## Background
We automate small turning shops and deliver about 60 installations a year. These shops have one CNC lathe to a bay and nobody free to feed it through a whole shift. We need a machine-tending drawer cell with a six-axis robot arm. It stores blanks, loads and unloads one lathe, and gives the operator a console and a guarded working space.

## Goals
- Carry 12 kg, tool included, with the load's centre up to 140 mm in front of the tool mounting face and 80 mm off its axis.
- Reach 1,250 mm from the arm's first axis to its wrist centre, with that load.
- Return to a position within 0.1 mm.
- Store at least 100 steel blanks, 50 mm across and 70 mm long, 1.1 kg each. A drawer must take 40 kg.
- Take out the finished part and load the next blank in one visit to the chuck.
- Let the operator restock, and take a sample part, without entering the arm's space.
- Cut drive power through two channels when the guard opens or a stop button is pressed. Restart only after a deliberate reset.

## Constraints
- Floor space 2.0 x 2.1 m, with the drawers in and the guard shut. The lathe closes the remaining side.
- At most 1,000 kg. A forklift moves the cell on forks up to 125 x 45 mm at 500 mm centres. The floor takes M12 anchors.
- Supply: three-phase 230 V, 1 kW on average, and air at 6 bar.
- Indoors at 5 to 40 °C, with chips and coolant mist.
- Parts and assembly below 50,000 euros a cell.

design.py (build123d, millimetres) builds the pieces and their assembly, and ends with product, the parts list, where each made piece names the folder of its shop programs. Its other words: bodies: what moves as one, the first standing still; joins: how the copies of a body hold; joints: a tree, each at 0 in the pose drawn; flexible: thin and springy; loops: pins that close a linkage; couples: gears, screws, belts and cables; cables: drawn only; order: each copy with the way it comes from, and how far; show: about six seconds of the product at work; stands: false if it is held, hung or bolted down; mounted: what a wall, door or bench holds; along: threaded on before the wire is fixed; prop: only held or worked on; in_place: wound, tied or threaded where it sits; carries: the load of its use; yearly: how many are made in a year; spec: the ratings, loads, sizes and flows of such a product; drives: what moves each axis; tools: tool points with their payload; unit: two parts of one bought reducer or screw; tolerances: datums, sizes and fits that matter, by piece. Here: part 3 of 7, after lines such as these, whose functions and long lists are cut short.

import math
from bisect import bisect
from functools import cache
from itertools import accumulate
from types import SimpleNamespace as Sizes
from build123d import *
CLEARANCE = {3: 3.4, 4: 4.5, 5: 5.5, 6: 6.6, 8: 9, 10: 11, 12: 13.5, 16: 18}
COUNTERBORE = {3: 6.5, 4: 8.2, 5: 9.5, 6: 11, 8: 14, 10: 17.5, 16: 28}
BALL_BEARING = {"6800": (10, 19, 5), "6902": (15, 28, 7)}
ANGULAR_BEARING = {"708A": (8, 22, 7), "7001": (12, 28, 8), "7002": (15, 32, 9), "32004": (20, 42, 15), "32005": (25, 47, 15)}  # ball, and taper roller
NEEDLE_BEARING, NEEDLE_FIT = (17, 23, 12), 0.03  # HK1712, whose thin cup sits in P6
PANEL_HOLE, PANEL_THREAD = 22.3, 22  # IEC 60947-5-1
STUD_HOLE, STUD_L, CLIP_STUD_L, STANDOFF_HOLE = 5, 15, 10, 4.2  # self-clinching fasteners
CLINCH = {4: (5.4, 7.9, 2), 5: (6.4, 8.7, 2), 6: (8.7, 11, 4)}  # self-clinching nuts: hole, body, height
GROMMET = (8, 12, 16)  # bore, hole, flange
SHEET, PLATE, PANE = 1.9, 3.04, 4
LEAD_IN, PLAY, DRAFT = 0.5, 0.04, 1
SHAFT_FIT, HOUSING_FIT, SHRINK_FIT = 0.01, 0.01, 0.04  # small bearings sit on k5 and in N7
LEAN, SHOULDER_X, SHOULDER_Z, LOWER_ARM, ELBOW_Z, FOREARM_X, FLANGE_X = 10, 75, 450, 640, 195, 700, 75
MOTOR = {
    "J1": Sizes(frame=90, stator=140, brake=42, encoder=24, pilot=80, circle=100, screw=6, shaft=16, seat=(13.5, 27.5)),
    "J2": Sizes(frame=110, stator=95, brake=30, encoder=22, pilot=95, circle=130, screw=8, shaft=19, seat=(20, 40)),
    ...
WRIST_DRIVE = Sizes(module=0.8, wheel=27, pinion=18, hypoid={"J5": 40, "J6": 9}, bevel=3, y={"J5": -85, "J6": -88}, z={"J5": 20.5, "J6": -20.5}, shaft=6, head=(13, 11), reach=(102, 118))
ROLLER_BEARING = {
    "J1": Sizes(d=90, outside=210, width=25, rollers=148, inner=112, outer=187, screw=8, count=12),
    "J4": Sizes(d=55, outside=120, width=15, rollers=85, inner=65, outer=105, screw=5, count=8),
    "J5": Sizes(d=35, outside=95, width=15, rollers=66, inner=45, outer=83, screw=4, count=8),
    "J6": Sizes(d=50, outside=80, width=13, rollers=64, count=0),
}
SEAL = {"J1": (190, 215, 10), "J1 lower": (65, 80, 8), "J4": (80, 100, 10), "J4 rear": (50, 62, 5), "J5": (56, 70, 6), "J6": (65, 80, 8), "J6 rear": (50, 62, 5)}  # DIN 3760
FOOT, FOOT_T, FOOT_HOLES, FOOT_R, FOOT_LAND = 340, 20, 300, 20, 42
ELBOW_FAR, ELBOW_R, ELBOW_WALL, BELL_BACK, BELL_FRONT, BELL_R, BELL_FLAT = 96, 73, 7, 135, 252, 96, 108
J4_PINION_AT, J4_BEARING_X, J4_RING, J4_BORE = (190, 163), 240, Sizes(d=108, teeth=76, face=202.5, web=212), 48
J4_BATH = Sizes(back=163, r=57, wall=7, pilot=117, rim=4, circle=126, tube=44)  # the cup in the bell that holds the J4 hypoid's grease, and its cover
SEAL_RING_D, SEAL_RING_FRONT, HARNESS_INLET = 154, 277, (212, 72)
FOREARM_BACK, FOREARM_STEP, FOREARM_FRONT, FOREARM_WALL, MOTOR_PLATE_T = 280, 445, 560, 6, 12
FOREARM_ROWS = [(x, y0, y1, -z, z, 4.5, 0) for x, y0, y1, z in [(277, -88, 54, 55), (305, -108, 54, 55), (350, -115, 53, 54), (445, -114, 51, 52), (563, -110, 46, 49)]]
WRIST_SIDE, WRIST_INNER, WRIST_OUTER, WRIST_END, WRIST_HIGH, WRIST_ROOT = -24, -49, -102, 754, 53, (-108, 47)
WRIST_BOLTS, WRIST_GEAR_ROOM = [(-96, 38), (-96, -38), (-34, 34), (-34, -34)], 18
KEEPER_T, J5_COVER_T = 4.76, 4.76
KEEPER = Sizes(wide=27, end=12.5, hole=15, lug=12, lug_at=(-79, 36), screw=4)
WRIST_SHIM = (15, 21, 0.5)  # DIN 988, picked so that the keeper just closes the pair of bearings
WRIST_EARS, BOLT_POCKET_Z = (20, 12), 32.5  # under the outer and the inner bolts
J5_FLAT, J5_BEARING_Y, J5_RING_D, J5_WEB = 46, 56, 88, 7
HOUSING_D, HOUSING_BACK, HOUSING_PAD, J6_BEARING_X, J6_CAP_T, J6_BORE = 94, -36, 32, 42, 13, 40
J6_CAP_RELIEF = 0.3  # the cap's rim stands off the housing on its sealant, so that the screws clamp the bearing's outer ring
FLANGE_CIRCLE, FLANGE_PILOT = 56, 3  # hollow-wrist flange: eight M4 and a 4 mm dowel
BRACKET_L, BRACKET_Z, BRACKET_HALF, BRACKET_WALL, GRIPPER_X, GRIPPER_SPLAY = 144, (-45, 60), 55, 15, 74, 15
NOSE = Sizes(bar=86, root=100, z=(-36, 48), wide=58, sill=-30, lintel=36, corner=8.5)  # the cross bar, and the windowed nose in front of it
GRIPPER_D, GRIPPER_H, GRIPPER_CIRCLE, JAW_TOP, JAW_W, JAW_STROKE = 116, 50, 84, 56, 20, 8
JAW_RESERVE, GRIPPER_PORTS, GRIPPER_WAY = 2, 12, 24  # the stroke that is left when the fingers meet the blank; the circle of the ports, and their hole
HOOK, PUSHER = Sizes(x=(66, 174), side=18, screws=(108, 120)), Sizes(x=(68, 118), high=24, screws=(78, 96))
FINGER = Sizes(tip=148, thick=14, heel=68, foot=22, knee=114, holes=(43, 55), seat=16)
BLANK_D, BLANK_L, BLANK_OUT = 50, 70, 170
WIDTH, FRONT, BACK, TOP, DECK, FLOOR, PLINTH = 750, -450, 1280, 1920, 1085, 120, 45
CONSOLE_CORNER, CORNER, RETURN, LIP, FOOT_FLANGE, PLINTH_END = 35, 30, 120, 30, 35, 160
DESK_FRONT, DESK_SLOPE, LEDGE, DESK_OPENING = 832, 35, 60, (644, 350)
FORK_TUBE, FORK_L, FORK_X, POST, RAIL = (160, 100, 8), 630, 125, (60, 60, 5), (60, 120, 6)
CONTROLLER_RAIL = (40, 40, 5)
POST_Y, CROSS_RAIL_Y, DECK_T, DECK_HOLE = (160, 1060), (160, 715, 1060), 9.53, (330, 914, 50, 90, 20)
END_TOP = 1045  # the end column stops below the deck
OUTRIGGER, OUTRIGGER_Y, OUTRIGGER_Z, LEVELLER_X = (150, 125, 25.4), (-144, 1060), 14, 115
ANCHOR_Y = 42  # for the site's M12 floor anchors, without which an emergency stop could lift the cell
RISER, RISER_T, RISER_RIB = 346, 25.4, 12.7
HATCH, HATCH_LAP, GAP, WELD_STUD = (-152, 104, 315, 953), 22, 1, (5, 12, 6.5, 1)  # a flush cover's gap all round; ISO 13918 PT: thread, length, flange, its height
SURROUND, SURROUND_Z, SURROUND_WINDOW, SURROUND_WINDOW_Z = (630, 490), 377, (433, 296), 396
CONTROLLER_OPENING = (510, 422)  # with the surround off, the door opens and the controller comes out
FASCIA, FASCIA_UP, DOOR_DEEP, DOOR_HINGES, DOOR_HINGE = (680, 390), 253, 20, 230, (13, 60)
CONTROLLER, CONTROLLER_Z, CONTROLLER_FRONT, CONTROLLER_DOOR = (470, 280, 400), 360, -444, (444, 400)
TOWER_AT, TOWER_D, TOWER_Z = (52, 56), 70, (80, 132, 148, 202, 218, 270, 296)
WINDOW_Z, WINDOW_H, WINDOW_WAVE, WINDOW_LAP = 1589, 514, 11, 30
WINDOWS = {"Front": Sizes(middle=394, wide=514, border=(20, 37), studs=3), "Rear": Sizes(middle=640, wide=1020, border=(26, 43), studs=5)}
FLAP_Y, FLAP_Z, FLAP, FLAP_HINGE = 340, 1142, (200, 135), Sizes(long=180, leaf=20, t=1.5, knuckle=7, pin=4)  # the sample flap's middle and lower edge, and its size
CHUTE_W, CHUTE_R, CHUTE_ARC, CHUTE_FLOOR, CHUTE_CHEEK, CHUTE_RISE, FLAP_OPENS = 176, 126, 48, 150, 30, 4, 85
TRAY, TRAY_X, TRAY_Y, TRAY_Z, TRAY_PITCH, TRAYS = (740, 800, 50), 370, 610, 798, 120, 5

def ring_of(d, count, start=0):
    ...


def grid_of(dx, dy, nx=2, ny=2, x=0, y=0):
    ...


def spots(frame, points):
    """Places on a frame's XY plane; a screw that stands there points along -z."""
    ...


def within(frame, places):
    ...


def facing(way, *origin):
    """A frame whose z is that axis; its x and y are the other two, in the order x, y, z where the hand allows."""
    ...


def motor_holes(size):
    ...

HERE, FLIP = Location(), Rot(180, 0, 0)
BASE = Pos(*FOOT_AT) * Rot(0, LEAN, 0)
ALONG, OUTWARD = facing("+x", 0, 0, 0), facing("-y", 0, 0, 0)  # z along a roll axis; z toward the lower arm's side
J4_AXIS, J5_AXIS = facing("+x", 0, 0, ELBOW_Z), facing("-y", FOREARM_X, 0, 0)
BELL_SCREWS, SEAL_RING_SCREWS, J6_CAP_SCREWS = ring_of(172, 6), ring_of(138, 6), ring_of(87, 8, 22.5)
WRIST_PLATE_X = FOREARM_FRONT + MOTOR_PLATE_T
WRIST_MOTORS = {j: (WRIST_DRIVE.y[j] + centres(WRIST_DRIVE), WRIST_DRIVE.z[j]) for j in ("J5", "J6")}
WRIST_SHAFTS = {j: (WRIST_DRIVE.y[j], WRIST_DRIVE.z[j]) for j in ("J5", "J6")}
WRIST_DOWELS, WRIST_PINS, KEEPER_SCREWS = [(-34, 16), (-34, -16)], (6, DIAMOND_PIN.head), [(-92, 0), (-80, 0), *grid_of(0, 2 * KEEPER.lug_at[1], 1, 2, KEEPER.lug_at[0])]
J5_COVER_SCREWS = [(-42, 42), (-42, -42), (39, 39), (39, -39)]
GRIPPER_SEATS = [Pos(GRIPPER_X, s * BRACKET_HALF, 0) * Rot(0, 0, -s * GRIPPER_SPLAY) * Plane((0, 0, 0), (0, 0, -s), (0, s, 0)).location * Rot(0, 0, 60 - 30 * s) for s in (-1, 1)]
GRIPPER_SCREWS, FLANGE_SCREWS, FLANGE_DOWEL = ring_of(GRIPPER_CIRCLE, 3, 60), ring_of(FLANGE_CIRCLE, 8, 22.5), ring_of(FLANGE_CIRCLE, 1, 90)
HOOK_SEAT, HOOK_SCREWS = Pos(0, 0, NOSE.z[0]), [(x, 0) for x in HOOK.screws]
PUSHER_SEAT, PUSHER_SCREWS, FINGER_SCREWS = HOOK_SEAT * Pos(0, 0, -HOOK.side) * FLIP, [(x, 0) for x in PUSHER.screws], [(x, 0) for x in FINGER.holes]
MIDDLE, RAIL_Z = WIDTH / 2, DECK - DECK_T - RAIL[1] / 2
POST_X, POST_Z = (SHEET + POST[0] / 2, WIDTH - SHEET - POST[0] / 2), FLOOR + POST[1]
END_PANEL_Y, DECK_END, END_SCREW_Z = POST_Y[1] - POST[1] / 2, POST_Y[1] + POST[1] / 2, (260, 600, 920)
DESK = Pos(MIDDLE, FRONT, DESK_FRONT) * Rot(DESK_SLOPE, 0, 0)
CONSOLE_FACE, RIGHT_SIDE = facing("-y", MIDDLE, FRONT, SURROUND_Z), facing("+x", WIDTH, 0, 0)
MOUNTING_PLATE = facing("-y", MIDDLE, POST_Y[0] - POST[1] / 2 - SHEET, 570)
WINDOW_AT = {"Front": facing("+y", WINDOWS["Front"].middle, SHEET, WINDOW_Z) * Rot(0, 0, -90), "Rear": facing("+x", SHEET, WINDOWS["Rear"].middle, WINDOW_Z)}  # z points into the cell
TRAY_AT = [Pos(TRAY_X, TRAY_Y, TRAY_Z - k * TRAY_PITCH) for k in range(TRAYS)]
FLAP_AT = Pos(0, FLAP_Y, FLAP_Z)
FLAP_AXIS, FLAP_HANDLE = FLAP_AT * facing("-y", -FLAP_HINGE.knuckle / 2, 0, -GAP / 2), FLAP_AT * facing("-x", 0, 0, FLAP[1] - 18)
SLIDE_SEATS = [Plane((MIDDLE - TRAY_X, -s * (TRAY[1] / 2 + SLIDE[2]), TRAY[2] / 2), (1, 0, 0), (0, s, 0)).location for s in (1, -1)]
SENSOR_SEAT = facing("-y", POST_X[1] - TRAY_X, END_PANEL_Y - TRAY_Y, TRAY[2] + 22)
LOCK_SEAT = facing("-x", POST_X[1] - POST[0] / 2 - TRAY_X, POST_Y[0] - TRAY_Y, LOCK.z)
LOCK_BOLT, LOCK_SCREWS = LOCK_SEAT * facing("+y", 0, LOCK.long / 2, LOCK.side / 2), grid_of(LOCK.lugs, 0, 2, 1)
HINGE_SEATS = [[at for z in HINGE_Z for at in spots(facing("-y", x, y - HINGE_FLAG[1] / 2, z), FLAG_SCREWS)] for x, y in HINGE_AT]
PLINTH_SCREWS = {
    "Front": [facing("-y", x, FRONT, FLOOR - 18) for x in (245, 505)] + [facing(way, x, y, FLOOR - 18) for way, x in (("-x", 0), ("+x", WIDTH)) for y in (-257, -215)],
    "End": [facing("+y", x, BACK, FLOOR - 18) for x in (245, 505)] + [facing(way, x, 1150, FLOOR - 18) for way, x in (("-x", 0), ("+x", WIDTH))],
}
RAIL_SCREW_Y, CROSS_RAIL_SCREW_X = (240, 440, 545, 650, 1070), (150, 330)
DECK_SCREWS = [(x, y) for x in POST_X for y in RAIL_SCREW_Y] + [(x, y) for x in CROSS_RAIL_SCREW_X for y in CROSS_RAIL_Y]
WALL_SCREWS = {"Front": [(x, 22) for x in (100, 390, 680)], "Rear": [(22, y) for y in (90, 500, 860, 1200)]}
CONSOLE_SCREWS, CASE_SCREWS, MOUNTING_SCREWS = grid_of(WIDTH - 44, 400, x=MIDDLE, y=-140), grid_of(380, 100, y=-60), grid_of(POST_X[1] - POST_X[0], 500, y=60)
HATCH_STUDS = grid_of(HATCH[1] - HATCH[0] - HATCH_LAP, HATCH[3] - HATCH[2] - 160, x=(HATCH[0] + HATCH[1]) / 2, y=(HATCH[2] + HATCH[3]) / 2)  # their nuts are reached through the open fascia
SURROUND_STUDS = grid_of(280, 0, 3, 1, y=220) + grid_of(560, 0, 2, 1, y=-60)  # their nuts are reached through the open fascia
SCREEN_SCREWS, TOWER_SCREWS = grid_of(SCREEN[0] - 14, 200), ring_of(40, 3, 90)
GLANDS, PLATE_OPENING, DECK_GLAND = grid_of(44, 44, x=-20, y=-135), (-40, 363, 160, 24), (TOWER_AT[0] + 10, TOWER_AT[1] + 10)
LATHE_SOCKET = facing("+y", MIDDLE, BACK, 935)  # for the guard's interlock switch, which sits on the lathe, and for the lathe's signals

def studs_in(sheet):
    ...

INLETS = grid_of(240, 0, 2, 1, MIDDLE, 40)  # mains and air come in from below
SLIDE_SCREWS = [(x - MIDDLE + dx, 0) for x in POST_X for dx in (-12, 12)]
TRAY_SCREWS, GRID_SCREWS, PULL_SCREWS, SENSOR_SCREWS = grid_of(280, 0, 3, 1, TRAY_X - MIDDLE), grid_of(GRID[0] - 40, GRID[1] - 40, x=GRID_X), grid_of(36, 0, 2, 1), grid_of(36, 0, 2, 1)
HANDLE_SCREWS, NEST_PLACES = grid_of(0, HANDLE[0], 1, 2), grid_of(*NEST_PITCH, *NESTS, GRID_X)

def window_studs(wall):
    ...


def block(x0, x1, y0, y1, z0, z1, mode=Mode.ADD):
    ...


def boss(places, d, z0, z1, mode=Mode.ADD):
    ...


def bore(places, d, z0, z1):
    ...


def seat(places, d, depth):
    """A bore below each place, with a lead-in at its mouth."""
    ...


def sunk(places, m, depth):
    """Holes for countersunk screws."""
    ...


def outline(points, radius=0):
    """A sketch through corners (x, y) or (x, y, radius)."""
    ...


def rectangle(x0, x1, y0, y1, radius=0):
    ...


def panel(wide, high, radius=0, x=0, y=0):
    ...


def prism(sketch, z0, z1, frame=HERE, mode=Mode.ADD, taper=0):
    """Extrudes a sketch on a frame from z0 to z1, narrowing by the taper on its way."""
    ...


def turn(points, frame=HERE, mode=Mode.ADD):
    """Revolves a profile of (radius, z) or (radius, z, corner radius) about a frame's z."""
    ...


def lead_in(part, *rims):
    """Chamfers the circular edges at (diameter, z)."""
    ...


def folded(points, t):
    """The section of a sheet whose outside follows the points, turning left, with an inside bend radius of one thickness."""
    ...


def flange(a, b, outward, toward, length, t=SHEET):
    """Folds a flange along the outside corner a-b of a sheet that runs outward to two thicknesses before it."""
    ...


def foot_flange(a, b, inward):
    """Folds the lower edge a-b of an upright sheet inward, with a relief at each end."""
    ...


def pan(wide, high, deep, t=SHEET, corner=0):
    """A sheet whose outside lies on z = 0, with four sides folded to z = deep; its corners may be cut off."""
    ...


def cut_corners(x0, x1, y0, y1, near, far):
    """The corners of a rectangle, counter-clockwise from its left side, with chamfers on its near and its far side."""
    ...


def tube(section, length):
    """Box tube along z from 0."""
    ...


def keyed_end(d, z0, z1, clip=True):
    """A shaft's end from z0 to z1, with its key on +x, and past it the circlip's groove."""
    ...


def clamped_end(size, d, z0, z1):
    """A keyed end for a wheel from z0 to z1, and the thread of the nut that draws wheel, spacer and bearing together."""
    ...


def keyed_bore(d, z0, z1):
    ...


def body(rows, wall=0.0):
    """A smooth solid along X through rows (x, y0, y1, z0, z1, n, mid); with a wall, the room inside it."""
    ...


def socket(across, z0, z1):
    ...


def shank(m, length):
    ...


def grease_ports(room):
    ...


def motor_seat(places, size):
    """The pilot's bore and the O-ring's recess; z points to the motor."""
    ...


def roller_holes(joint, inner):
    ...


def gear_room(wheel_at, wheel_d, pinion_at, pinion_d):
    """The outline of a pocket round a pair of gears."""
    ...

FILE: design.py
@cache
def make_j4_spindle():
    """Joins the bearing to the forearm. Both seals run on it, and its tube leads the cables through the bath"""
    b, r, tube, inside, end = ROLLER_BEARING["J4"], SEAL["J4"][0] / 2, SEAL["J4 rear"][0] / 2, J4_BATH.tube / 2, J4_BATH.back - J4_BATH.rim
    back, spigot = J4_BEARING_X + b.width, (b.d - PLAY) / 2
    with BuildPart() as spindle:
        turn([(inside, end), (tube, end), (tube, back - 7), (spigot, back - 7), (spigot, back), (r, back), (r, FOREARM_BACK), (spigot, FOREARM_BACK), (spigot, FOREARM_BACK + 3), (inside, FOREARM_BACK + 3)])
        lead_in(spindle, (2 * tube, end), (2 * inside, end), (2 * spigot, back - 7), (2 * r, back), (2 * spigot, FOREARM_BACK + 3))
        bore(spots(HERE, roller_holes("J4", True)), CLEARANCE[b.screw], back, FOREARM_BACK)
    return spindle.part


@cache
def make_j4_seal_ring():
    b, (_, outside, wide) = ROLLER_BEARING["J4"], SEAL["J4"]
    with BuildPart() as ring:
        turn([((b.outside + PLAY) / 2, BELL_FRONT), (SEAL_RING_D / 2, BELL_FRONT), (SEAL_RING_D / 2, SEAL_RING_FRONT - 2), (SEAL_RING_D / 2 - 2, SEAL_RING_FRONT), (outside / 2, SEAL_RING_FRONT), (outside / 2, SEAL_RING_FRONT - wide),
              (46, SEAL_RING_FRONT - wide), (46, BELL_FRONT + 4), ((b.outside + PLAY) / 2, BELL_FRONT + 4)])
        lead_in(ring, (outside, SEAL_RING_FRONT), (b.outside + PLAY, BELL_FRONT))
        bore(spots(HERE, SEAL_RING_SCREWS), CLEARANCE[4], BELL_FRONT, SEAL_RING_FRONT)
        bore(spots(HERE, SEAL_RING_SCREWS), COUNTERBORE[4], BELL_FRONT + 17, SEAL_RING_FRONT)
    return ring.part


# ---------------------------------------------------------------- forearm


def forearm_scoop(wall):
    """The forearm steps back on its far side, where the tool lines come out along J4."""
    edge = lambda w: outline([(FOREARM_STEP - w, 80), (FOREARM_STEP + 4 - w, WRIST_SIDE + 2 - w, 8 + w), (FOREARM_FRONT + 20, WRIST_SIDE - w), (FOREARM_FRONT + 20, 80)]).face()
    loft([Pos(0, 0, -57) * edge(wall + 1), Pos(0, 0, 0.3) * edge(wall), Pos(0, 0, 57) * edge(wall + 1)], ruled=True, mode=Mode.SUBTRACT)


def motor_window():
    y, half = sum(p[0] for p in WRIST_MOTORS.values()) / 2, WRIST_DRIVE.z["J5"] + MOTOR["wrist"].frame / 2 + 1
    return panel(MOTOR["wrist"].frame + 6, 2 * half, 5, y)


@cache
def forearm_outside():
    with BuildPart() as outside:
        add(body(FOREARM_ROWS))
        forearm_scoop(0)
        for x, y, long in ((312, -62, 14), (428, -74, 34), (538, -84, 14)):  # pads for hose clips
            prism(panel(12, long, 3, x, y), 40, 50, taper=3)
    return outside.part


@cache
def forearm_room():
    with BuildPart() as room:
        add(body(FOREARM_ROWS, FOREARM_WALL))
        forearm_scoop(FOREARM_WALL + 1)
        block(FOREARM_BACK - 10, FOREARM_BACK + 20, -FOOT, FOOT, -FOOT, FOOT, Mode.SUBTRACT)
        block(FOREARM_FRONT - 22, FOREARM_FRONT + 10, -FOOT, FOOT, -FOOT, FOOT, Mode.SUBTRACT)
        boss([ALONG], J4_BORE, FOREARM_BACK - 30, FOREARM_BACK + 24)
        boss([ALONG * Pos(8, 0)], 40, FOREARM_STEP - 12, FOREARM_STEP + 5)
        prism(motor_window(), FOREARM_FRONT - 40, FOREARM_FRONT + 30, ALONG)
    return room.part


@cache
def make_forearm():
    b = ROLLER_BEARING["J4"]
    with BuildPart() as forearm:
        add(forearm_outside())
        add(forearm_room(), mode=Mode.SUBTRACT)
        block(0, FOREARM_BACK, -FOOT, FOOT, -FOOT, FOOT, Mode.SUBTRACT)
        block(FOREARM_FRONT, FOREARM_X, -FOOT, FOOT, -FOOT, FOOT, Mode.SUBTRACT)
        seat([ALONG * Pos(0, 0, FOREARM_BACK) * FLIP], b.d, 4)
        bore(spots(ALONG, roller_holes("J4", True)), b.screw, FOREARM_BACK, FOREARM_BACK + 17)
        bore(spots(ALONG, WRIST_BOLTS), 6, FOREARM_FRONT - 17, FOREARM_FRONT)
        bore(spots(ALONG, WRIST_DOWELS), 6, FOREARM_FRONT - 10, FOREARM_FRONT)
    return forearm.part


@cache
def make_wrist_motor_plate():
    """Carries the J5 and J6 motors between the forearm and the wrist."""
    m = MOTOR["wrist"]
    with BuildPart() as plate:
        prism(rectangle(WRIST_ROOT[0] - 2, WRIST_SIDE, -WRIST_ROOT[1] - 1, WRIST_ROOT[1] + 1, 10), 0, MOTOR_PLATE_T)
        for at in spots(HERE, WRIST_MOTORS.values()):
            motor_seat([at * FLIP], "wrist")
            bore([at], 18.5, 0, MOTOR_PLATE_T)
            bore(spots(at, motor_holes("wrist")), m.screw, 0, MOTOR_PLATE_T)
        bore(spots(HERE, WRIST_BOLTS), CLEARANCE[6], 0, MOTOR_PLATE_T)
        bore(spots(HERE, WRIST_SHAFTS.values()), 13, MOTOR_PLATE_T - 2.5, MOTOR_PLATE_T)  # clears the pinions' nuts
        for at, d in zip(spots(HERE, WRIST_DOWELS), WRIST_PINS):
            bore([at], d, 0, MOTOR_PLATE_T)
    return plate.part


# ---------------------------------------------------------------- wrist

KEEPER_SEAT = MOTOR_PLATE_T + WRIST_GEAR_ROOM
WRIST_BEARINGS = {"708A": [KEEPER_SEAT + WRIST_SHIM[2] + k * ANGULAR_BEARING["708A"][2] for k in range(2)], "6800": [83, 88]}  # from the motors' flanges; the pair of 708A stands face to face and takes the thrust, and the pair of 6800 floats
J5_RING_FACE, J6_RING_FACE = J5_BEARING_Y + ROLLER_BEARING["J5"].width + J5_WEB, WRIST_DRIVE.head[0] / 2 + 0.5 - WRIST_DRIVE.y["J6"]
CROSS_NEEDLES, CROSS_BEARING = J5_FLAT - 3, J5_RING_FACE - 9  # the bevel pinion's needle bearing, and the ball bearing that locates it
J6_RING_SEAT = (CROSS_BEARING + BALL_BEARING["6902"][2], J6_RING_FACE + 2)


def wrist_side(start):
    """The wrist body as seen along J5, from x = start on."""
    upper = [(start, WRIST_ROOT[1]), (FOREARM_X - 62, WRIST_ROOT[1]), (FOREARM_X - 36, WRIST_HIGH, 30), (WRIST_END - 16, WRIST_HIGH, 10), (WRIST_END, WRIST_HIGH - 20, 10)]
    return outline([(x, -z, *r) for x, z, *r in upper] + upper[::-1])


def keeper_outline(grow=0):
    """Covers both bearing seats, with a lug for a screw beyond each."""
    k, y = KEEPER, sum(WRIST_DRIVE.y.values()) / 2
    outer, inner, neck = y - k.wide / 2 - grow, y + k.wide / 2 + grow, k.lug_at[0] - k.lug / 2 - grow
    end, tip = WRIST_DRIVE.z["J5"] + k.end + grow, k.lug_at[1] + k.lug / 2 + grow
    upper = [(outer, end, k.end + grow), (neck, end, 2.4 - grow), (neck, tip, 5 + grow), (inner, tip, 5 + grow)]
    return outline([(y, -z, r) for y, z, r in upper] + upper[::-1])


@cache
def make_wrist_body():
    b, back = ROLLER_BEARING["J5"], ALONG * Pos(0, 0, WRIST_PLATE_X)
    ear, cover = WRIST_PLATE_X + WRIST_EARS[1], FOREARM_X - 64
    with BuildPart() as wrist:
        prism(wrist_side(WRIST_PLATE_X), -WRIST_SIDE, -WRIST_ROOT[0], OUTWARD)
        prism(outline([(ear, WRIST_SIDE + 1), (ear, WRIST_INNER, 8.5), (WRIST_END + 1, WRIST_INNER), (WRIST_END + 1, WRIST_SIDE + 1)]), -60, 60, mode=Mode.SUBTRACT)
        block(cover, WRIST_END + 1, WRIST_OUTER, WRIST_ROOT[0] - 1, -60, 60, Mode.SUBTRACT)  # the cover lies just below the face
        for s in (-1, 1):  # pockets for the outer bolts
            prism(rectangle(WRIST_PLATE_X + WRIST_EARS[0], cover + 15, -86, -120, 4.5), s * BOLT_POCKET_Z, s * 60, mode=Mode.SUBTRACT)
        bore([J5_AXIS], b.outside + 1, J5_BEARING_Y + b.width, -WRIST_OUTER)
        bore([J5_AXIS], b.outside, J5_BEARING_Y, -WRIST_OUTER)
        bore([J5_AXIS], SEAL["J5"][1], -WRIST_INNER, J5_BEARING_Y)
        bore(spots(J5_AXIS, roller_holes("J5", False)), b.screw, -WRIST_INNER, J5_BEARING_Y)
        bore(spots(J5_AXIS, J5_COVER_SCREWS), 4, -WRIST_OUTER - 12, -WRIST_OUTER)
        prism(keeper_outline(0.5), 0, WRIST_GEAR_ROOM, back, Mode.SUBTRACT)
        for joint, at in WRIST_SHAFTS.items():
            prism(gear_room(at, 24.6, WRIST_MOTORS[joint], 19), 0, WRIST_GEAR_ROOM - 2, back, Mode.SUBTRACT)
            shaft = ALONG * Pos(*at, FOREARM_FRONT)
            bore([shaft], ANGULAR_BEARING["708A"][1], KEEPER_SEAT, WRIST_BEARINGS["708A"][1] + ANGULAR_BEARING["708A"][2])
            bore([shaft], BALL_BEARING["6800"][1], KEEPER_SEAT, WRIST_DRIVE.reach[1])
        bore(spots(back, KEEPER_SCREWS), KEEPER.screw, WRIST_GEAR_ROOM, WRIST_GEAR_ROOM + 14)
        bore(spots(back, WRIST_BOLTS[:2]), CLEARANCE[6], 0, WRIST_EARS[0])
        bore(spots(back, WRIST_BOLTS[2:]), CLEARANCE[6], 0, WRIST_EARS[1])
        for at, d in zip(spots(back, WRIST_DOWELS), WRIST_PINS):
            bore([at], d, 0, 9)
        grease_ports("wrist")
    return wrist.part


@cache
def make_bearing_keeper():
    """Holds the rear bearings of both hypoid pinions"""
    with BuildPart() as keeper:
        prism(keeper_outline(), -KEEPER_T, 0)
        bore(spots(HERE, WRIST_SHAFTS.values()), KEEPER.hole, -KEEPER_T, 0)
        bore([Pos(*WRIST_MOTORS["J6"])], MOTOR["wrist"].shaft + 3, -KEEPER_T, 0)  # clears the end of the J6 motor's shaft
        bore(spots(HERE, KEEPER_SCREWS), CLEARANCE[KEEPER.screw], -KEEPER_T, 0)
    return keeper.part


@cache
def make_j5_cover():
    with BuildPart() as cover:
        prism(wrist_side(FOREARM_X - 63.5), 0, J5_COVER_T, Pos(-FOREARM_X, 0))
        sunk(spots(Pos(0, 0, J5_COVER_T), J5_COVER_SCREWS), 4, J5_COVER_T)
    return cover.part


@cache
def make_wrist_hypoid_pinion():
    d, (z0, z1) = WRIST_DRIVE, MOTOR["wrist"].seat
    rear, front, nose = WRIST_BEARINGS["708A"][1] + ANGULAR_BEARING["708A"][2], WRIST_BEARINGS["6800"][0], WRIST_BEARINGS["6800"][1] + BALL_BEARING["6800"][2]
    with BuildPart() as shaft:
        turn([(0, z1 + 0.5), ((8 + SHAFT_FIT) / 2, z1 + 0.5), ((8 + SHAFT_FIT) / 2, rear), (4.9, rear), (4.9, front), ((10 + SHAFT_FIT) / 2, front), ((10 + SHAFT_FIT) / 2, nose), (6, nose), (6, d.reach[0]),
              (d.head[0] / 2, d.reach[0]), (d.head[1] / 2, d.reach[1]), (0, d.reach[1])])
        clamped_end("wrist", d.shaft, z1, z0)
    return shaft.part


@cache
def make_j5_ring_gear():
    b = ROLLER_BEARING["J5"]
    back, lip = J5_BEARING_Y + b.width, J6_RING_SEAT[0]  # the lip holds the ball bearing in the hub
    with BuildPart() as ring:
        turn([(12.5, lip), (b.d / 2, lip), (b.d / 2, back), (29, back), (29, back + 1), (J5_RING_D / 2, back + 1), (J5_RING_D / 2, J5_RING_FACE), (12.5, J5_RING_FACE)])
        lead_in(ring, (b.d, back))
        bore(spots(HERE, roller_holes("J5", True)), CLEARANCE[b.screw], back, J5_RING_FACE)
    return ring.part


@cache
def make_j6_ring_gear():
    z0, z1 = J6_RING_SEAT
    with BuildPart() as ring:
        turn([(0, z0), (9, z0), (9, z0 + 3), (12, z0 + 3), (12, J6_RING_FACE + 1), (30, J6_RING_FACE + 1), (30, J6_RING_FACE), (J5_RING_D / 2, J6_RING_FACE), (J5_RING_D / 2, J6_RING_FACE + 6), (11, J6_RING_FACE + 6), (11, z1), (0, z1)])
        keyed_bore(12, z0, z1)
    return ring.part


@cache
def make_bevel_pinion():
    """Lies on the J5 axis and takes J6 across the joint."""
    journal = (NEEDLE_BEARING[0] - PLAY) / 2
    with BuildPart() as shaft:
        turn([(0, 27), (9, 27), (12, 36), (journal, 37), (journal, CROSS_BEARING), ((15 + SHAFT_FIT) / 2, CROSS_BEARING), ((15 + SHAFT_FIT) / 2, J6_RING_SEAT[0]), (0, J6_RING_SEAT[0])])
        keyed_end(12, *J6_RING_SEAT)
    return shaft.part


BEVEL_SET_SCREWS, DOG_POINT = [Rot(0, 0, a) * facing("+x", 33, 0, 30) for a in (0, 120, 240)], (3.5, 2.5)


@cache
def make_dog_screw():
    """Its point stands in a hole of the tool flange, and keys the shrunk-on bevel ring."""
    d, long = DOG_POINT
    with BuildPart() as screw:
        turn([(0, 0), (2.5, 0), (2.5, long - 10), (d / 2 - 0.02, long - 10), (d / 2 - 0.02, -10), (0, -10)])
        socket(2.5, -3, 0)
    return screw.part


@cache
def make_bevel_ring():
    r = (ROLLER_BEARING["J6"].d - SHRINK_FIT) / 2
    with BuildPart() as ring:
        turn([(r, 9.5), (27, 9.5), (36, 12.5), (36, 19), (33, 22), (33, J6_BEARING_X - 2), (30, J6_BEARING_X - 2), (30, J6_BEARING_X), (r, J6_BEARING_X)])
        bore(BEVEL_SET_SCREWS, 5, -9, 1)
    return ring.part


@cache
def make_j5_hub():
    """Carries the wrist housing in the J5 bearing and the bevel pinion in its bore"""
    b, r = ROLLER_BEARING["J5"], SEAL["J5"][0] / 2
    spigot, end = (b.d - PLAY) / 2, J6_RING_SEAT[0] - 0.2
    needles, balls, shoulder = (NEEDLE_BEARING[1] - NEEDLE_FIT) / 2, (BALL_BEARING["6902"][1] - HOUSING_FIT) / 2, CROSS_NEEDLES + NEEDLE_BEARING[2]
    with BuildPart() as hub:
        turn([(needles, CROSS_NEEDLES), (spigot, CROSS_NEEDLES), (spigot, J5_FLAT), (r, J5_FLAT), (r, J5_BEARING_Y), (spigot, J5_BEARING_Y), (spigot, end), (balls, end), (balls, CROSS_BEARING),
              (12.5, CROSS_BEARING), (12.5, CROSS_BEARING - 1), (10, CROSS_BEARING - 1), (10, shoulder), (needles, shoulder)])
        lead_in(hub, (2 * spigot, CROSS_NEEDLES), (2 * needles, CROSS_NEEDLES), (2 * r, J5_BEARING_Y), (2 * spigot, end), (2 * balls, end))
        bore(spots(HERE, roller_holes("J5", True)), CLEARANCE[b.screw], J5_FLAT, J5_BEARING_Y)
    return hub.part


@cache
def make_wrist_housing():
    b, r = ROLLER_BEARING["J6"], HOUSING_D / 2
    front, flat = J6_BEARING_X + b.width, OUTWARD * Pos(0, 0, J5_FLAT)
    with BuildPart() as housing:
        boss([ALONG], HOUSING_D, HOUSING_BACK, front)
        prism(outline([(-J5_FLAT, -30), (-20, -42.5), (-20, 42.5), (-J5_FLAT, 30)]), HOUSING_BACK, HOUSING_PAD, ALONG)
        block(HOUSING_BACK, HOUSING_PAD, -r - 1, -J5_FLAT, -r, r, Mode.SUBTRACT)
        seat([ALONG * Pos(0, 0, front)], b.outside, b.width)
        bore([ALONG], 74, 8, front)
        bore([ALONG], 53, HOUSING_BACK, front)
        seat([ALONG * Pos(0, 0, HOUSING_BACK) * FLIP], SEAL["J6 rear"][1], SEAL["J6 rear"][2])
        bore(spots(ALONG, J6_CAP_SCREWS), 3, front - 11, front)
        seat([flat], ROLLER_BEARING["J5"].d, 3.5)
        bore([flat], 25, -24, 0)
        bore(spots(flat, roller_holes("J5", True)), 4, -12, 0)
    return housing.part


@cache
def make_j6_cap():
    back, (_, outside, wide) = J6_BEARING_X + ROLLER_BEARING["J6"].width, SEAL["J6"]
    land, rim = ROLLER_BEARING["J6"].outside / 2 - LEAD_IN, back + J6_CAP_RELIEF
    with BuildPart() as cap:
        turn([(36, back), (land, back), (land + 2 * LEAD_IN, rim), (HOUSING_D / 2, rim), (HOUSING_D / 2, back + J6_CAP_T), (outside / 2, back + J6_CAP_T),
              (outside / 2, back + J6_CAP_T - wide), (36, back + J6_CAP_T - wide)])
        lead_in(cap, (outside, back + J6_CAP_T), (HOUSING_D, back + J6_CAP_T))
        bore(spots(HERE, J6_CAP_SCREWS), CLEARANCE[3], back, back + J6_CAP_T)
    return cap.part


@cache
def make_tool_flange():
    b, r = ROLLER_BEARING["J6"], SEAL["J6"][0] / 2
    shoulder = J6_BEARING_X + b.width
    with BuildPart() as spindle:
        turn([(J6_BORE / 2, HOUSING_BACK), (b.d / 2, HOUSING_BACK), (b.d / 2, shoulder), (29, shoulder), (29, shoulder + 1), (r, shoulder + 1), (r, FLANGE_X), (J6_BORE / 2, FLANGE_X)])
        lead_in(spindle, (b.d, HOUSING_BACK), (J6_BORE, HOUSING_BACK), (2 * r, FLANGE_X), (J6_BORE, FLANGE_X))
        bore(spots(HERE, FLANGE_SCREWS), 4, FLANGE_X - 12, FLANGE_X)
        bore(spots(HERE, FLANGE_DOWEL), 4, FLANGE_X - 7, FLANGE_X)
        bore(BEVEL_SET_SCREWS, DOG_POINT[0], -10.5, -7)
    return spindle.part


# ---------------------------------------------------------------- tool


def bracket_half(x):
    return BRACKET_HALF + (GRIPPER_X - x) * math.tan(math.radians(GRIPPER_SPLAY))


@cache
def make_tool_bracket():
    inner = lambda x: bracket_half(x) - BRACKET_WALL
    both_sides = lambda half, radius=0: outline([(x, -y) for x, y in half] + half[::-1], radius)
    with BuildPart() as bracket:
        prism(both_sides([(-FLANGE_PILOT, 44), (22, bracket_half(22)), (BRACKET_L, bracket_half(BRACKET_L))]), *BRACKET_Z)
        prism(both_sides([(12, 36), (30, inner(30)), (NOSE.bar, inner(NOSE.bar))], NOSE.corner), *BRACKET_Z, mode=Mode.SUBTRACT)
        for nose, body in zip(NOSE.z, BRACKET_Z):
            prism(rectangle(NOSE.root, BRACKET_L, -BRACKET_HALF, BRACKET_HALF), nose, body, mode=Mode.SUBTRACT)
        prism(rectangle(-NOSE.wide / 2, NOSE.wide / 2, NOSE.sill, NOSE.lintel, NOSE.corner), NOSE.bar - 2, BRACKET_L, ALONG, Mode.SUBTRACT)  # also lets the driver through to the flange screws
        prism(both_sides([(NOSE.root, NOSE.wide / 2 - NOSE.corner), (BRACKET_L - 14, NOSE.wide / 2 - NOSE.corner)], NOSE.corner), NOSE.lintel, NOSE.z[1], mode=Mode.SUBTRACT)
        prism(rectangle(HOOK.x[0], NOSE.root, -(HOOK.side + 0.1) / 2, (HOOK.side + 0.1) / 2), BRACKET_Z[0], NOSE.z[0], mode=Mode.SUBTRACT)  # keys the hook
        seat([ALONG * Pos(0, 0, -FLANGE_PILOT) * FLIP], SEAL["J6"][0] + PLAY, FLANGE_PILOT)
        bore([ALONG], J6_BORE, 0, 12)
        bore(spots(ALONG, FLANGE_SCREWS), CLEARANCE[4], 0, 12)
        bore(spots(ALONG, FLANGE_DOWEL), 4, 0, 12)
        bore(spots(HERE, HOOK_SCREWS), CLEARANCE[5], NOSE.z[0], NOSE.sill)
        for at in GRIPPER_SEATS:
            bore(spots(at, GRIPPER_SCREWS), 6, -13, 0)
            bore([at], GRIPPER_WAY, -BRACKET_WALL - 4, 0)
    return bracket.part


@cache
def make_drawer_hook():
    """The tongue under the nose. The arm lowers it into the eye of a drawer's pull, and so draws the drawer or pushes it home."""
    with BuildPart() as hook:
        prism(rectangle(*HOOK.x, -HOOK.side / 2, HOOK.side / 2), -HOOK.side, 0)
        chamfer(hook.faces().sort_by(Axis.X)[-1].edges().filter_by(Axis.Z), 3)
        bore(spots(HERE, HOOK_SCREWS + PUSHER_SCREWS), 5, -HOOK.side, 0)
    return hook.part


@cache
def make_pusher():
    """The pad under the bracket, with which the arm presses a blank against the chuck's stop."""
    with BuildPart() as pusher:
        prism(rectangle(*PUSHER.x, -HOOK.side / 2, HOOK.side / 2, 2), 0, PUSHER.high)
        bore(spots(HERE, PUSHER_SCREWS), CLEARANCE[5], 0, PUSHER.high)
        bore(spots(HERE, PUSHER_SCREWS), COUNTERBORE[5], PUSHER.high - 8, PUSHER.high)
    return pusher.part


JAW_PIN = facing("-y", 15, 0, 33)


def jaw_section(play):
    low, neck = GRIPPER_H - 16, JAW_W / 2 + play
    half = [(neck + 4, low - play), (neck + 4, low + 7 + play), (neck, low + 7 + play), (neck, JAW_TOP)]
    return outline(half + [(-y, z) for y, z in half[::-1]])


@cache
def make_gripper_body():
    with BuildPart() as gripper:
        turn([(0, 0), (GRIPPER_D / 2, 0), (GRIPPER_D / 2, GRIPPER_H - 3), (GRIPPER_D / 2 - 3, GRIPPER_H), (0, GRIPPER_H)])
        for a in (0, 120, 240):
            prism(jaw_section(0.03), 14, GRIPPER_D, Rot(0, 0, a) * ALONG, Mode.SUBTRACT)
            boss([Rot(0, 0, a + 60) * facing("+x", GRIPPER_D / 2, 0, 12)], 12, -2, 7)  # the side ports, plugged
            prism(panel(30, 6.2, 0, 15), 27, GRIPPER_H - 4, Rot(0, 0, a), Mode.SUBTRACT)
        boss(spots(HERE, ring_of(GRIPPER_PORTS, 3)), 9, -12, 0)  # two push-in fittings and the sensor's socket
        bore([HERE], 64, 4, 26)
        bore([HERE], 40, 4, GRIPPER_H - 4)
        bore(spots(HERE, GRIPPER_SCREWS), CLEARANCE[6], 0, GRIPPER_H)
        bore(spots(HERE, GRIPPER_SCREWS), COUNTERBORE[6], 35, GRIPPER_H)
    return gripper.part


@cache
def make_gripper_piston():
    with BuildPart() as piston:
        turn([(0, 4), (31.97, 4), (31.97, 18), (19.97, 18), (19.97, GRIPPER_H - 12), (0, GRIPPER_H - 12)])
        for a in (0, 120, 240):
            prism(panel(22, 6.2, 0, 11), 19, GRIPPER_H, Rot(0, 0, a), Mode.SUBTRACT)
        boss([Rot(0, 0, a) * JAW_PIN for a in (0, 120, 240)], 4, -4, 4)
    return piston.part

@cache
def make_gripper_jaw():
    with BuildPart() as jaw:
        prism(jaw_section(0), 20.5, GRIPPER_D / 2 + 2, ALONG)
        block(2.5, 21, -3, 3, 28, GRIPPER_H - 4.5)
        slot = (JAW_STROKE * math.sqrt(2), 4.06)  # the piston's pin runs in it
        prism(panel(sum(slot), slot[1], 2, -slot[0] / 2), -3, 3, JAW_PIN * Rot(0, 0, -45), Mode.SUBTRACT)
        bore(spots(HERE, FINGER_SCREWS), 5, JAW_TOP - 12, JAW_TOP)
    return jaw.part


@cache
def make_finger():
    """A cranked top jaw: its foot stands on the gripper's jaw, and its tip lies along the blank."""
    grip, foot, start = BLANK_D / 2 - JAW_RESERVE, JAW_TOP + FINGER.foot, BLANK_OUT - BLANK_L
    back, toe = grip + FINGER.thick, FINGER.holes[0] - 7
    with BuildPart() as finger:
        prism(outline([(toe, JAW_TOP), (FINGER.heel, JAW_TOP), (FINGER.heel, foot + 6, 4), (back, FINGER.knee + 4, 8), (back, FINGER.tip, 4), (grip + 2, FINGER.tip), (grip, FINGER.tip - 4), (grip, start), (toe, foot + 6, 8)]), -JAW_W / 2, JAW_W / 2, OUTWARD)
        bore(spots(HERE, FINGER_SCREWS), CLEARANCE[5], JAW_TOP, FINGER.tip)
        bore(spots(HERE, FINGER_SCREWS), COUNTERBORE[5], JAW_TOP + FINGER.seat, FINGER.tip)
    return finger.part


@cache
def make_blank():
    with BuildPart() as blank:
        boss([HERE], BLANK_D, 0, BLANK_L)
    return blank.part


# ---------------------------------------------------------------- frame


@cache
def make_fork_tube():
    with BuildPart() as beam:
        tube(FORK_TUBE, FORK_L)
    return beam.part


@cache
def make_outrigger():
    with BuildPart() as plate:
        prism(outline([(0, -OUTRIGGER[1] / 2), (OUTRIGGER[0], -OUTRIGGER[1] / 2, 10), (OUTRIGGER[0], OUTRIGGER[1] / 2, 10), (0, OUTRIGGER[1] / 2)]), 0, OUTRIGGER[2])
        bore([Pos(LEVELLER_X, 0)], 16, 0, OUTRIGGER[2])
        bore([Pos(LEVELLER_X, ANCHOR_Y)], CLEARANCE[12], 0, OUTRIGGER[2])
    return plate.part


@cache
def make_levelling_foot():
    with BuildPart() as foot:
        turn([(0, 0), (27.5, 0), (27.5, 7), (24, 10), (8, 11), (8, OUTRIGGER_Z + OUTRIGGER[2]), (0, OUTRIGGER_Z + OUTRIGGER[2])])
        socket(8, OUTRIGGER_Z + OUTRIGGER[2] - 8, OUTRIGGER_Z + OUTRIGGER[2])
    return foot.part


FLOOR_AT = Pos(MIDDLE, (FRONT + BACK) / 2, FLOOR)


@cache
def make_floor_pan():
    with BuildPart() as floor:
        pan(WIDTH - 2 * SHEET, BACK - FRONT - 2 * SHEET, -32, PLATE, CONSOLE_CORNER)
        bore(within(FLOOR_AT, PLINTH_SCREWS["Front"] + PLINTH_SCREWS["End"]), CLINCH[5][0], -SHEET - PLATE, 0)
        bore(within(FLOOR_AT, spots(Pos(0, 0, FLOOR), CONSOLE_SCREWS)), CLEARANCE[6] + 1, -PLATE, 0)
        bore(within(FLOOR_AT, studs_in("Floor pan")), STUD_HOLE, -PLATE, 0)
        bore(within(FLOOR_AT, spots(Pos(0, 0, FLOOR), INLETS)), PANEL_HOLE, -PLATE, 0)
    return floor.part


@cache
def make_sill():
    with BuildPart() as sill:
        tube(POST, WIDTH - 2 * SHEET)
    return sill.part


@cache
def make_side_sill():
    with BuildPart() as sill:
        tube(POST, POST_Y[1] - POST_Y[0] - POST[1])
    return sill.part


@cache
def make_post(rear):
    """The slides are screwed to its -y side."""
    at, r = Pos(POST_X[1], POST_Y[1], POST_Z), POST[0] / 2
    with BuildPart() as post:
        tube(POST, RAIL_Z - RAIL[1] / 2 - POST_Z)
        bore(within(at, [s for tray in TRAY_AT for s in spots(tray * SLIDE_SEATS[1], SLIDE_SCREWS[2:])]), 5, -POST[2], 0)
        if rear:
            bore(within(at, [s for tray in TRAY_AT for s in spots(tray * SENSOR_SEAT, SENSOR_SCREWS)]), 4, -POST[2], 0)
            bore([facing(way, x, 0, z - POST_Z) for way, x in (("-x", -r), ("+x", r)) for z in END_SCREW_Z], 5, -POST[2], 0)
        else:
            bore([facing("+y", 0, r, s.position.Z - POST_Z) for s in spots(MOUNTING_PLATE, MOUNTING_SCREWS[:2])], 5, -POST[2], 0)
            bore([facing("+x", r, 0, s.position.Z - POST_Z) for tray in TRAY_AT for s in spots(tray * LOCK_SEAT, LOCK_SCREWS)], 4, -POST[2], 0)
    return post.part


def make_front_post():
    return make_post(False)


def make_rear_post():
    return make_post(True)


@cache
def make_side_rail():
    end = POST_Y[1] + POST[1] / 2
    with BuildPart() as rail:
        tube(RAIL, POST_Y[1] - POST_Y[0] + POST[1])
        bore([facing("+y", 0, RAIL[1] / 2, end - y) for y in RAIL_SCREW_Y], 6, -RAIL[2], 0)
    return rail.part


@cache
def make_cross_rail():
    start = POST_X[0] + RAIL[0] / 2
    with BuildPart() as rail:
        tube(RAIL, WIDTH - 2 * start)
        bore([facing("+y", 0, RAIL[1] / 2, x - start) for x in CROSS_RAIL_SCREW_X], 6, -RAIL[2], 0)
    return rail.part


@cache
def make_controller_rail():
    with BuildPart() as rail:
        tube(CONTROLLER_RAIL, CONTROLLER[1])
        bore([facing("+x", CONTROLLER_RAIL[0] / 2, 0, CONTROLLER[1] / 2 + y) for x, y in CASE_SCREWS[:2]], 5, -CONTROLLER_RAIL[2], 0)
    return rail.part


@cache
def make_deck():
    with BuildPart() as deck:
        prism(outline(cut_corners(SHEET, WIDTH - SHEET, SHEET, BACK - SHEET, 0, CORNER)), -DECK_T, 0)
        prism(rectangle(RETURN, WIDTH + 20, DECK_END, BACK + 20, 6), -DECK_T, 0, mode=Mode.SUBTRACT)  # leaves a tongue under the rear wall
        prism(panel(*DECK_HOLE[2:], *DECK_HOLE[:2]), -DECK_T, 0, mode=Mode.SUBTRACT)
        bore([Pos(*DECK_GLAND)], PANEL_HOLE, -DECK_T, 0)
        sunk(spots(HERE, DECK_SCREWS), 6, DECK_T)
        bore(spots(HERE, WALL_SCREWS["Front"] + WALL_SCREWS["Rear"]), 6, -DECK_T, 0)
    return deck.part


# ---------------------------------------------------------------- riser

RISER_ENDS = [(BASE * Pos(s * RISER / 2, 0, -RISER_T)).position for s in (-1, 1)]  # of the top plate's underside
RISER_LONG = RISER_ENDS[1].X - RISER_ENDS[0].X


@cache
def make_riser_plate():
    with BuildPart() as plate:
        prism(panel(RISER, RISER), -RISER_T, 0)
        bore(spots(HERE, grid_of(FOOT_HOLES, FOOT_HOLES)), 16, -RISER_T, 0)
    return plate.part


@cache
def make_riser_wedge():
    with BuildPart() as wedge:
        prism(outline([(0, 0), (RISER_LONG, 0), (RISER_LONG, RISER_ENDS[1].Z - DECK), (0, RISER_ENDS[0].Z - DECK)]), -RISER_RIB / 2, RISER_RIB / 2)
    return wedge.part


@cache
def make_riser_back():
    half = RISER / 2 - RISER_RIB
    with BuildPart() as back:
        block(-half, half, 0, RISER_ENDS[0].Z - DECK - RISER_RIB * math.tan(math.radians(LEAN)), 0, RISER_RIB)
    return back.part


# ---------------------------------------------------------------- panels, in the cell's coordinates

PLAN = cut_corners(0, WIDTH, FRONT, BACK, CONSOLE_CORNER, CORNER)
END_PLAN = [(WIDTH, END_PANEL_Y), *PLAN[4:], (0, END_PANEL_Y)]


@cache
def make_front_plinth():
    with BuildPart() as plinth:
        prism(folded([(0, PLINTH_END), *PLAN[:4], (WIDTH, PLINTH_END)], SHEET), PLINTH, FLOOR)
        bore(PLINTH_SCREWS["Front"], CLEARANCE[6], -SHEET, 0)
    return plinth.part


@cache
def make_end_plinth():
    with BuildPart() as plinth:
        prism(folded(END_PLAN, SHEET), PLINTH, FLOOR)
        bore(PLINTH_SCREWS["End"], CLEARANCE[6], -SHEET, 0)
    return plinth.part


END_SCREWS = [facing(way, x, POST_Y[1], z) for way, x in (("-x", 0), ("+x", WIDTH)) for z in END_SCREW_Z]


@cache
def make_end_panel():
    with BuildPart() as end:
        prism(folded(END_PLAN, SHEET), FLOOR, DECK)
        block(RETURN, WIDTH, DECK_END + SHEET, BACK, END_TOP, DECK, Mode.SUBTRACT)
        bore(END_SCREWS, CLEARANCE[6], -SHEET, 0)
        bore([LATHE_SOCKET], PANEL_HOLE, -SHEET, 0)
    return end.part


@cache
def make_end_cap():
    """Lies in the top of the end column; its two flanges close the step up to the deck."""
    x0, x1, y0, y1, z = RETURN - SHEET, WIDTH - SHEET, DECK_END + 0.5, BACK - SHEET, END_TOP - SHEET
    high, corner = DECK - DECK_T - 0.5 - z, CORNER + 1
    with BuildPart() as cap:
        prism(outline([(x0 + 2 * SHEET, y0 + 2 * SHEET), (x1, y0 + 2 * SHEET), (x1, y1 - corner), (x1 - corner, y1), (x0 + 2 * SHEET, y1)]), z, END_TOP)
        flange((x0 + 3 * SHEET, y0, z), (x1, y0, z), (0, -1, 0), (0, 0, 1), high)
        flange((x0, y0 + 3 * SHEET, z), (x0, y1, z), (-1, 0, 0), (0, 0, 1), high)
    return cap.part


@cache
def make_loading_panel():
    """Closes the operator's side above and below the drawers' fronts"""
    with BuildPart() as sheet:
        prism(rectangle(RETURN + 1, END_PANEL_Y - 1, FLOOR, DECK), 0, SHEET, ALONG)
        prism(rectangle(POST_Y[0] + POST[1] / 2 - 2, BACK, TRAY_AT[-1].position.Z - 6, TRAY_Z + TRAY_PITCH, 4), 0, SHEET, ALONG, Mode.SUBTRACT)
    return sheet.part


SLOPE = math.radians(DESK_SLOPE)
LEDGE_Z = DESK_FRONT + (-LEDGE - FRONT) * math.tan(SLOPE)


def under_desk(y):
    return DESK_FRONT + (y - FRONT) * math.tan(SLOPE) - SHEET / math.cos(SLOPE)


def hatch_outline(more=0):
    y0, y1, z0, z1 = HATCH
    return rectangle(y0 - more, y1 + more, z0 - more, z1 + more, 4 + max(more, 0))


@cache
def make_console():
    """Front, chamfers and both sides in one sheet."""
    low, wing, (x, y), step = DESK_FRONT - SHEET * math.cos(SLOPE), CONSOLE_CORNER * math.sqrt(2), PLAN[3], 2
    high, back = under_desk(y - step), RETURN - 2 * SHEET
    with BuildPart() as console:
        prism(folded([(MIDDLE, FRONT), *PLAN[2:4], (WIDTH, back)], SHEET), FLOOR, low)
        prism(outline([(3, low), (wing - step * math.sqrt(2), low), (wing - step * math.sqrt(2), high)]), -SHEET, 0, Plane((*PLAN[2], 0), (1, 1, 0), (1, -1, 0)).location)
        prism(folded([(x - step, y - step), (x, y), (x, y + step)], SHEET), low, high)
        prism(outline([(y + step, low), (back, low), (back, DECK), (0, DECK), (0, LEDGE_Z - SHEET), (SHEET * math.tan(SLOPE / 2) - LEDGE, LEDGE_Z - SHEET, SHEET), (y + step, under_desk(y + step))]), -SHEET, 0, RIGHT_SIDE)
        flange((WIDTH, RETURN, FLOOR), (WIDTH, RETURN, DECK - DECK_T - 2), (0, 1, 0), (-1, 0, 0), LIP)
        foot_flange((WIDTH, y + 50, FLOOR), (WIDTH, RETURN - 15, FLOOR), (-1, 0, 0))
        mirror(about=Plane.YZ.offset(MIDDLE))
        prism(hatch_outline(GAP), -SHEET, 0, RIGHT_SIDE, Mode.SUBTRACT)
        prism(panel(*CONTROLLER_OPENING, 10, 0, CONTROLLER_Z - SURROUND_Z), -SHEET, 0, CONSOLE_FACE, Mode.SUBTRACT)
        for slot in grid_of(290, 0, 3, 1, y=SURROUND[1] / 2 + 12):
            prism(panel(22, 3, 0, *slot), -SHEET, 0, CONSOLE_FACE, Mode.SUBTRACT)
        bore(studs_in("Console"), STUD_HOLE, -SHEET, 0)
        bore(spots(CONSOLE_FACE, SURROUND_STUDS), 7, -SHEET, 0)
        bore(spots(Pos(0, 0, FLOOR), CONSOLE_SCREWS), CLINCH[6][0], 0, SHEET)
        bore(HINGE_SEATS[0][:2], CLEARANCE[5], 0, SHEET)
    return console.part


@cache
def make_desk():
    with BuildPart() as desk:
        prism(folded([(0, LEDGE_Z), (-LEDGE, LEDGE_Z), (FRONT, DESK_FRONT)], SHEET), 0, WIDTH, ALONG)
        for s in (-1, 1):
            prism(outline([(s * (MIDDLE - CONSOLE_CORNER), 0), (s * MIDDLE, 0), (s * MIDDLE, CONSOLE_CORNER / math.cos(SLOPE))]), -SHEET, 0, DESK, Mode.SUBTRACT)
        prism(panel(*DESK_OPENING, 10, 0, FASCIA_UP), -SHEET, 0, DESK, Mode.SUBTRACT)
        bore(studs_in("Desk"), STUD_HOLE, -SHEET, 0)
    return desk.part


@cache
def make_hatch():
    """Lies flush in the console's side."""
    with BuildPart() as hatch:
        prism(hatch_outline(), -SHEET, 0)
    return hatch.part


@cache
def make_hatch_frame():
    """The rebate behind the hatch"""
    with BuildPart() as frame:
        prism(hatch_outline(HATCH_LAP / 2), -SHEET, 0)
        prism(hatch_outline(-HATCH_LAP), -SHEET, 0, mode=Mode.SUBTRACT)
        bore(spots(HERE, HATCH_STUDS), WELD_STUD[2] + 0.5, -SHEET, 0)
    return frame.part


@cache
def make_weld_stud():
    m, long, collar, high = WELD_STUD
    with BuildPart() as stud:
        turn([(0, 0), (collar / 2, 0), (collar / 2, -high), (m / 2, -high), *shank(m, long)])
    return stud.part


@cache
def make_surround():
    with BuildPart() as surround:
        prism(panel(*SURROUND, 8), 0, SHEET)
        prism(panel(*SURROUND_WINDOW, 10, 0, SURROUND_WINDOW_Z - SURROUND_Z), 0, SHEET, mode=Mode.SUBTRACT)
        bore(spots(HERE, SURROUND_STUDS), STUD_HOLE, 0, SHEET)
    return surround.part


def flap_outline(more=0):
    return panel(FLAP[0] + 2 * more, FLAP[1] + 2 * more, 3 + more, 0, FLAP[1] / 2)


def window_opening(wall):
    prism(panel(WINDOWS[wall].wide, WINDOW_H, 6), -SHEET, 0, WINDOW_AT[wall], Mode.SUBTRACT)
    bore(spots(WINDOW_AT[wall], window_studs(wall)), STUD_HOLE, -SHEET, 0)
    bore(spots(Pos(0, 0, DECK), WALL_SCREWS[wall]), CLEARANCE[8], 0, SHEET)


@cache
def make_front_wall():
    start = CORNER + SHEET / math.sqrt(2)
    with BuildPart() as wall:
        prism(folded([(start, 0), (WIDTH, 0), (WIDTH, RETURN), (WIDTH - LIP, RETURN)], SHEET), DECK, TOP - SHEET)
        foot_flange((start + 20, 0, DECK), (WIDTH - 45, 0, DECK), (0, 1, 0))
        window_opening("Front")
        bore(HINGE_SEATS[0][2:], CLEARANCE[5], 0, SHEET)
    return wall.part


@cache
def make_rear_wall():
    with BuildPart() as wall:
        prism(folded([(RETURN, BACK), *PLAN[6:], (0, CORNER), (CORNER, 0)], SHEET), DECK, TOP - SHEET)
        foot_flange((0, CORNER + 20, DECK), (0, BACK - CORNER - 20, DECK), (1, 0, 0))
        window_opening("Rear")
        prism(flap_outline(GAP), 0, SHEET, FLAP_AT * ALONG, Mode.SUBTRACT)
    return wall.part


@cache
def make_wall_cap():
    with BuildPart() as cap:
        prism(outline([(CORNER, 0), (WIDTH, 0), (WIDTH, RETURN), (RETURN, RETURN, 40), (RETURN, BACK), *PLAN[6:], (0, CORNER)]), -SHEET, 0)
        bore([Pos(*TOWER_AT)], GROMMET[1], -SHEET, 0)
        bore(spots(Pos(*TOWER_AT), TOWER_SCREWS), CLEARANCE[4], -SHEET, 0)
    return cap.part


@cache
def make_sample_flap():
    """Lies flush in the rear wall. The arm drops a sample behind it, and the operator tips it out."""
    with BuildPart() as flap:
        prism(flap_outline(), 0, SHEET, ALONG)
        bore(within(FLAP_AT, spots(FLAP_HANDLE, HANDLE_SCREWS)), CLEARANCE[6], -SHEET, 0)
    return flap.part


@cache
def make_sample_tray():
    """Shut, its foot stands on the deck; tipped out, it meets the wall and fills the opening"""
    half, z = CHUTE_W / 2 + SHEET, CHUTE_RISE
    with BuildPart() as tray:
        block(SHEET, CHUTE_FLOOR - 2 * SHEET, 2 * SHEET - half, half - 2 * SHEET, z, z + SHEET)
        for s in (-1, 1):
            flange((SHEET, s * half, z), (CHUTE_R, s * half, z), (0, s, 0), (0, 0, 1), CHUTE_CHEEK)
        flange((CHUTE_FLOOR, 2 * SHEET - half, z + SHEET), (CHUTE_FLOOR, half - 2 * SHEET, z + SHEET), (1, 0, 0), (0, 0, -1), FLAP_Z + z + SHEET - DECK)
    return tray.part


@cache
def make_sample_chute():
    """Rolled about the flap's lower edge, so that it passes the opening."""
    with BuildPart() as chute:
        with BuildSketch():
            with Locations((CHUTE_R - SHEET / 2, 0)):
                Rectangle(SHEET, CHUTE_W - 4 * SHEET)
        revolve(axis=Axis((0, 0, 0), (0, -1, 0)), revolution_arc=CHUTE_ARC)
    return chute.part
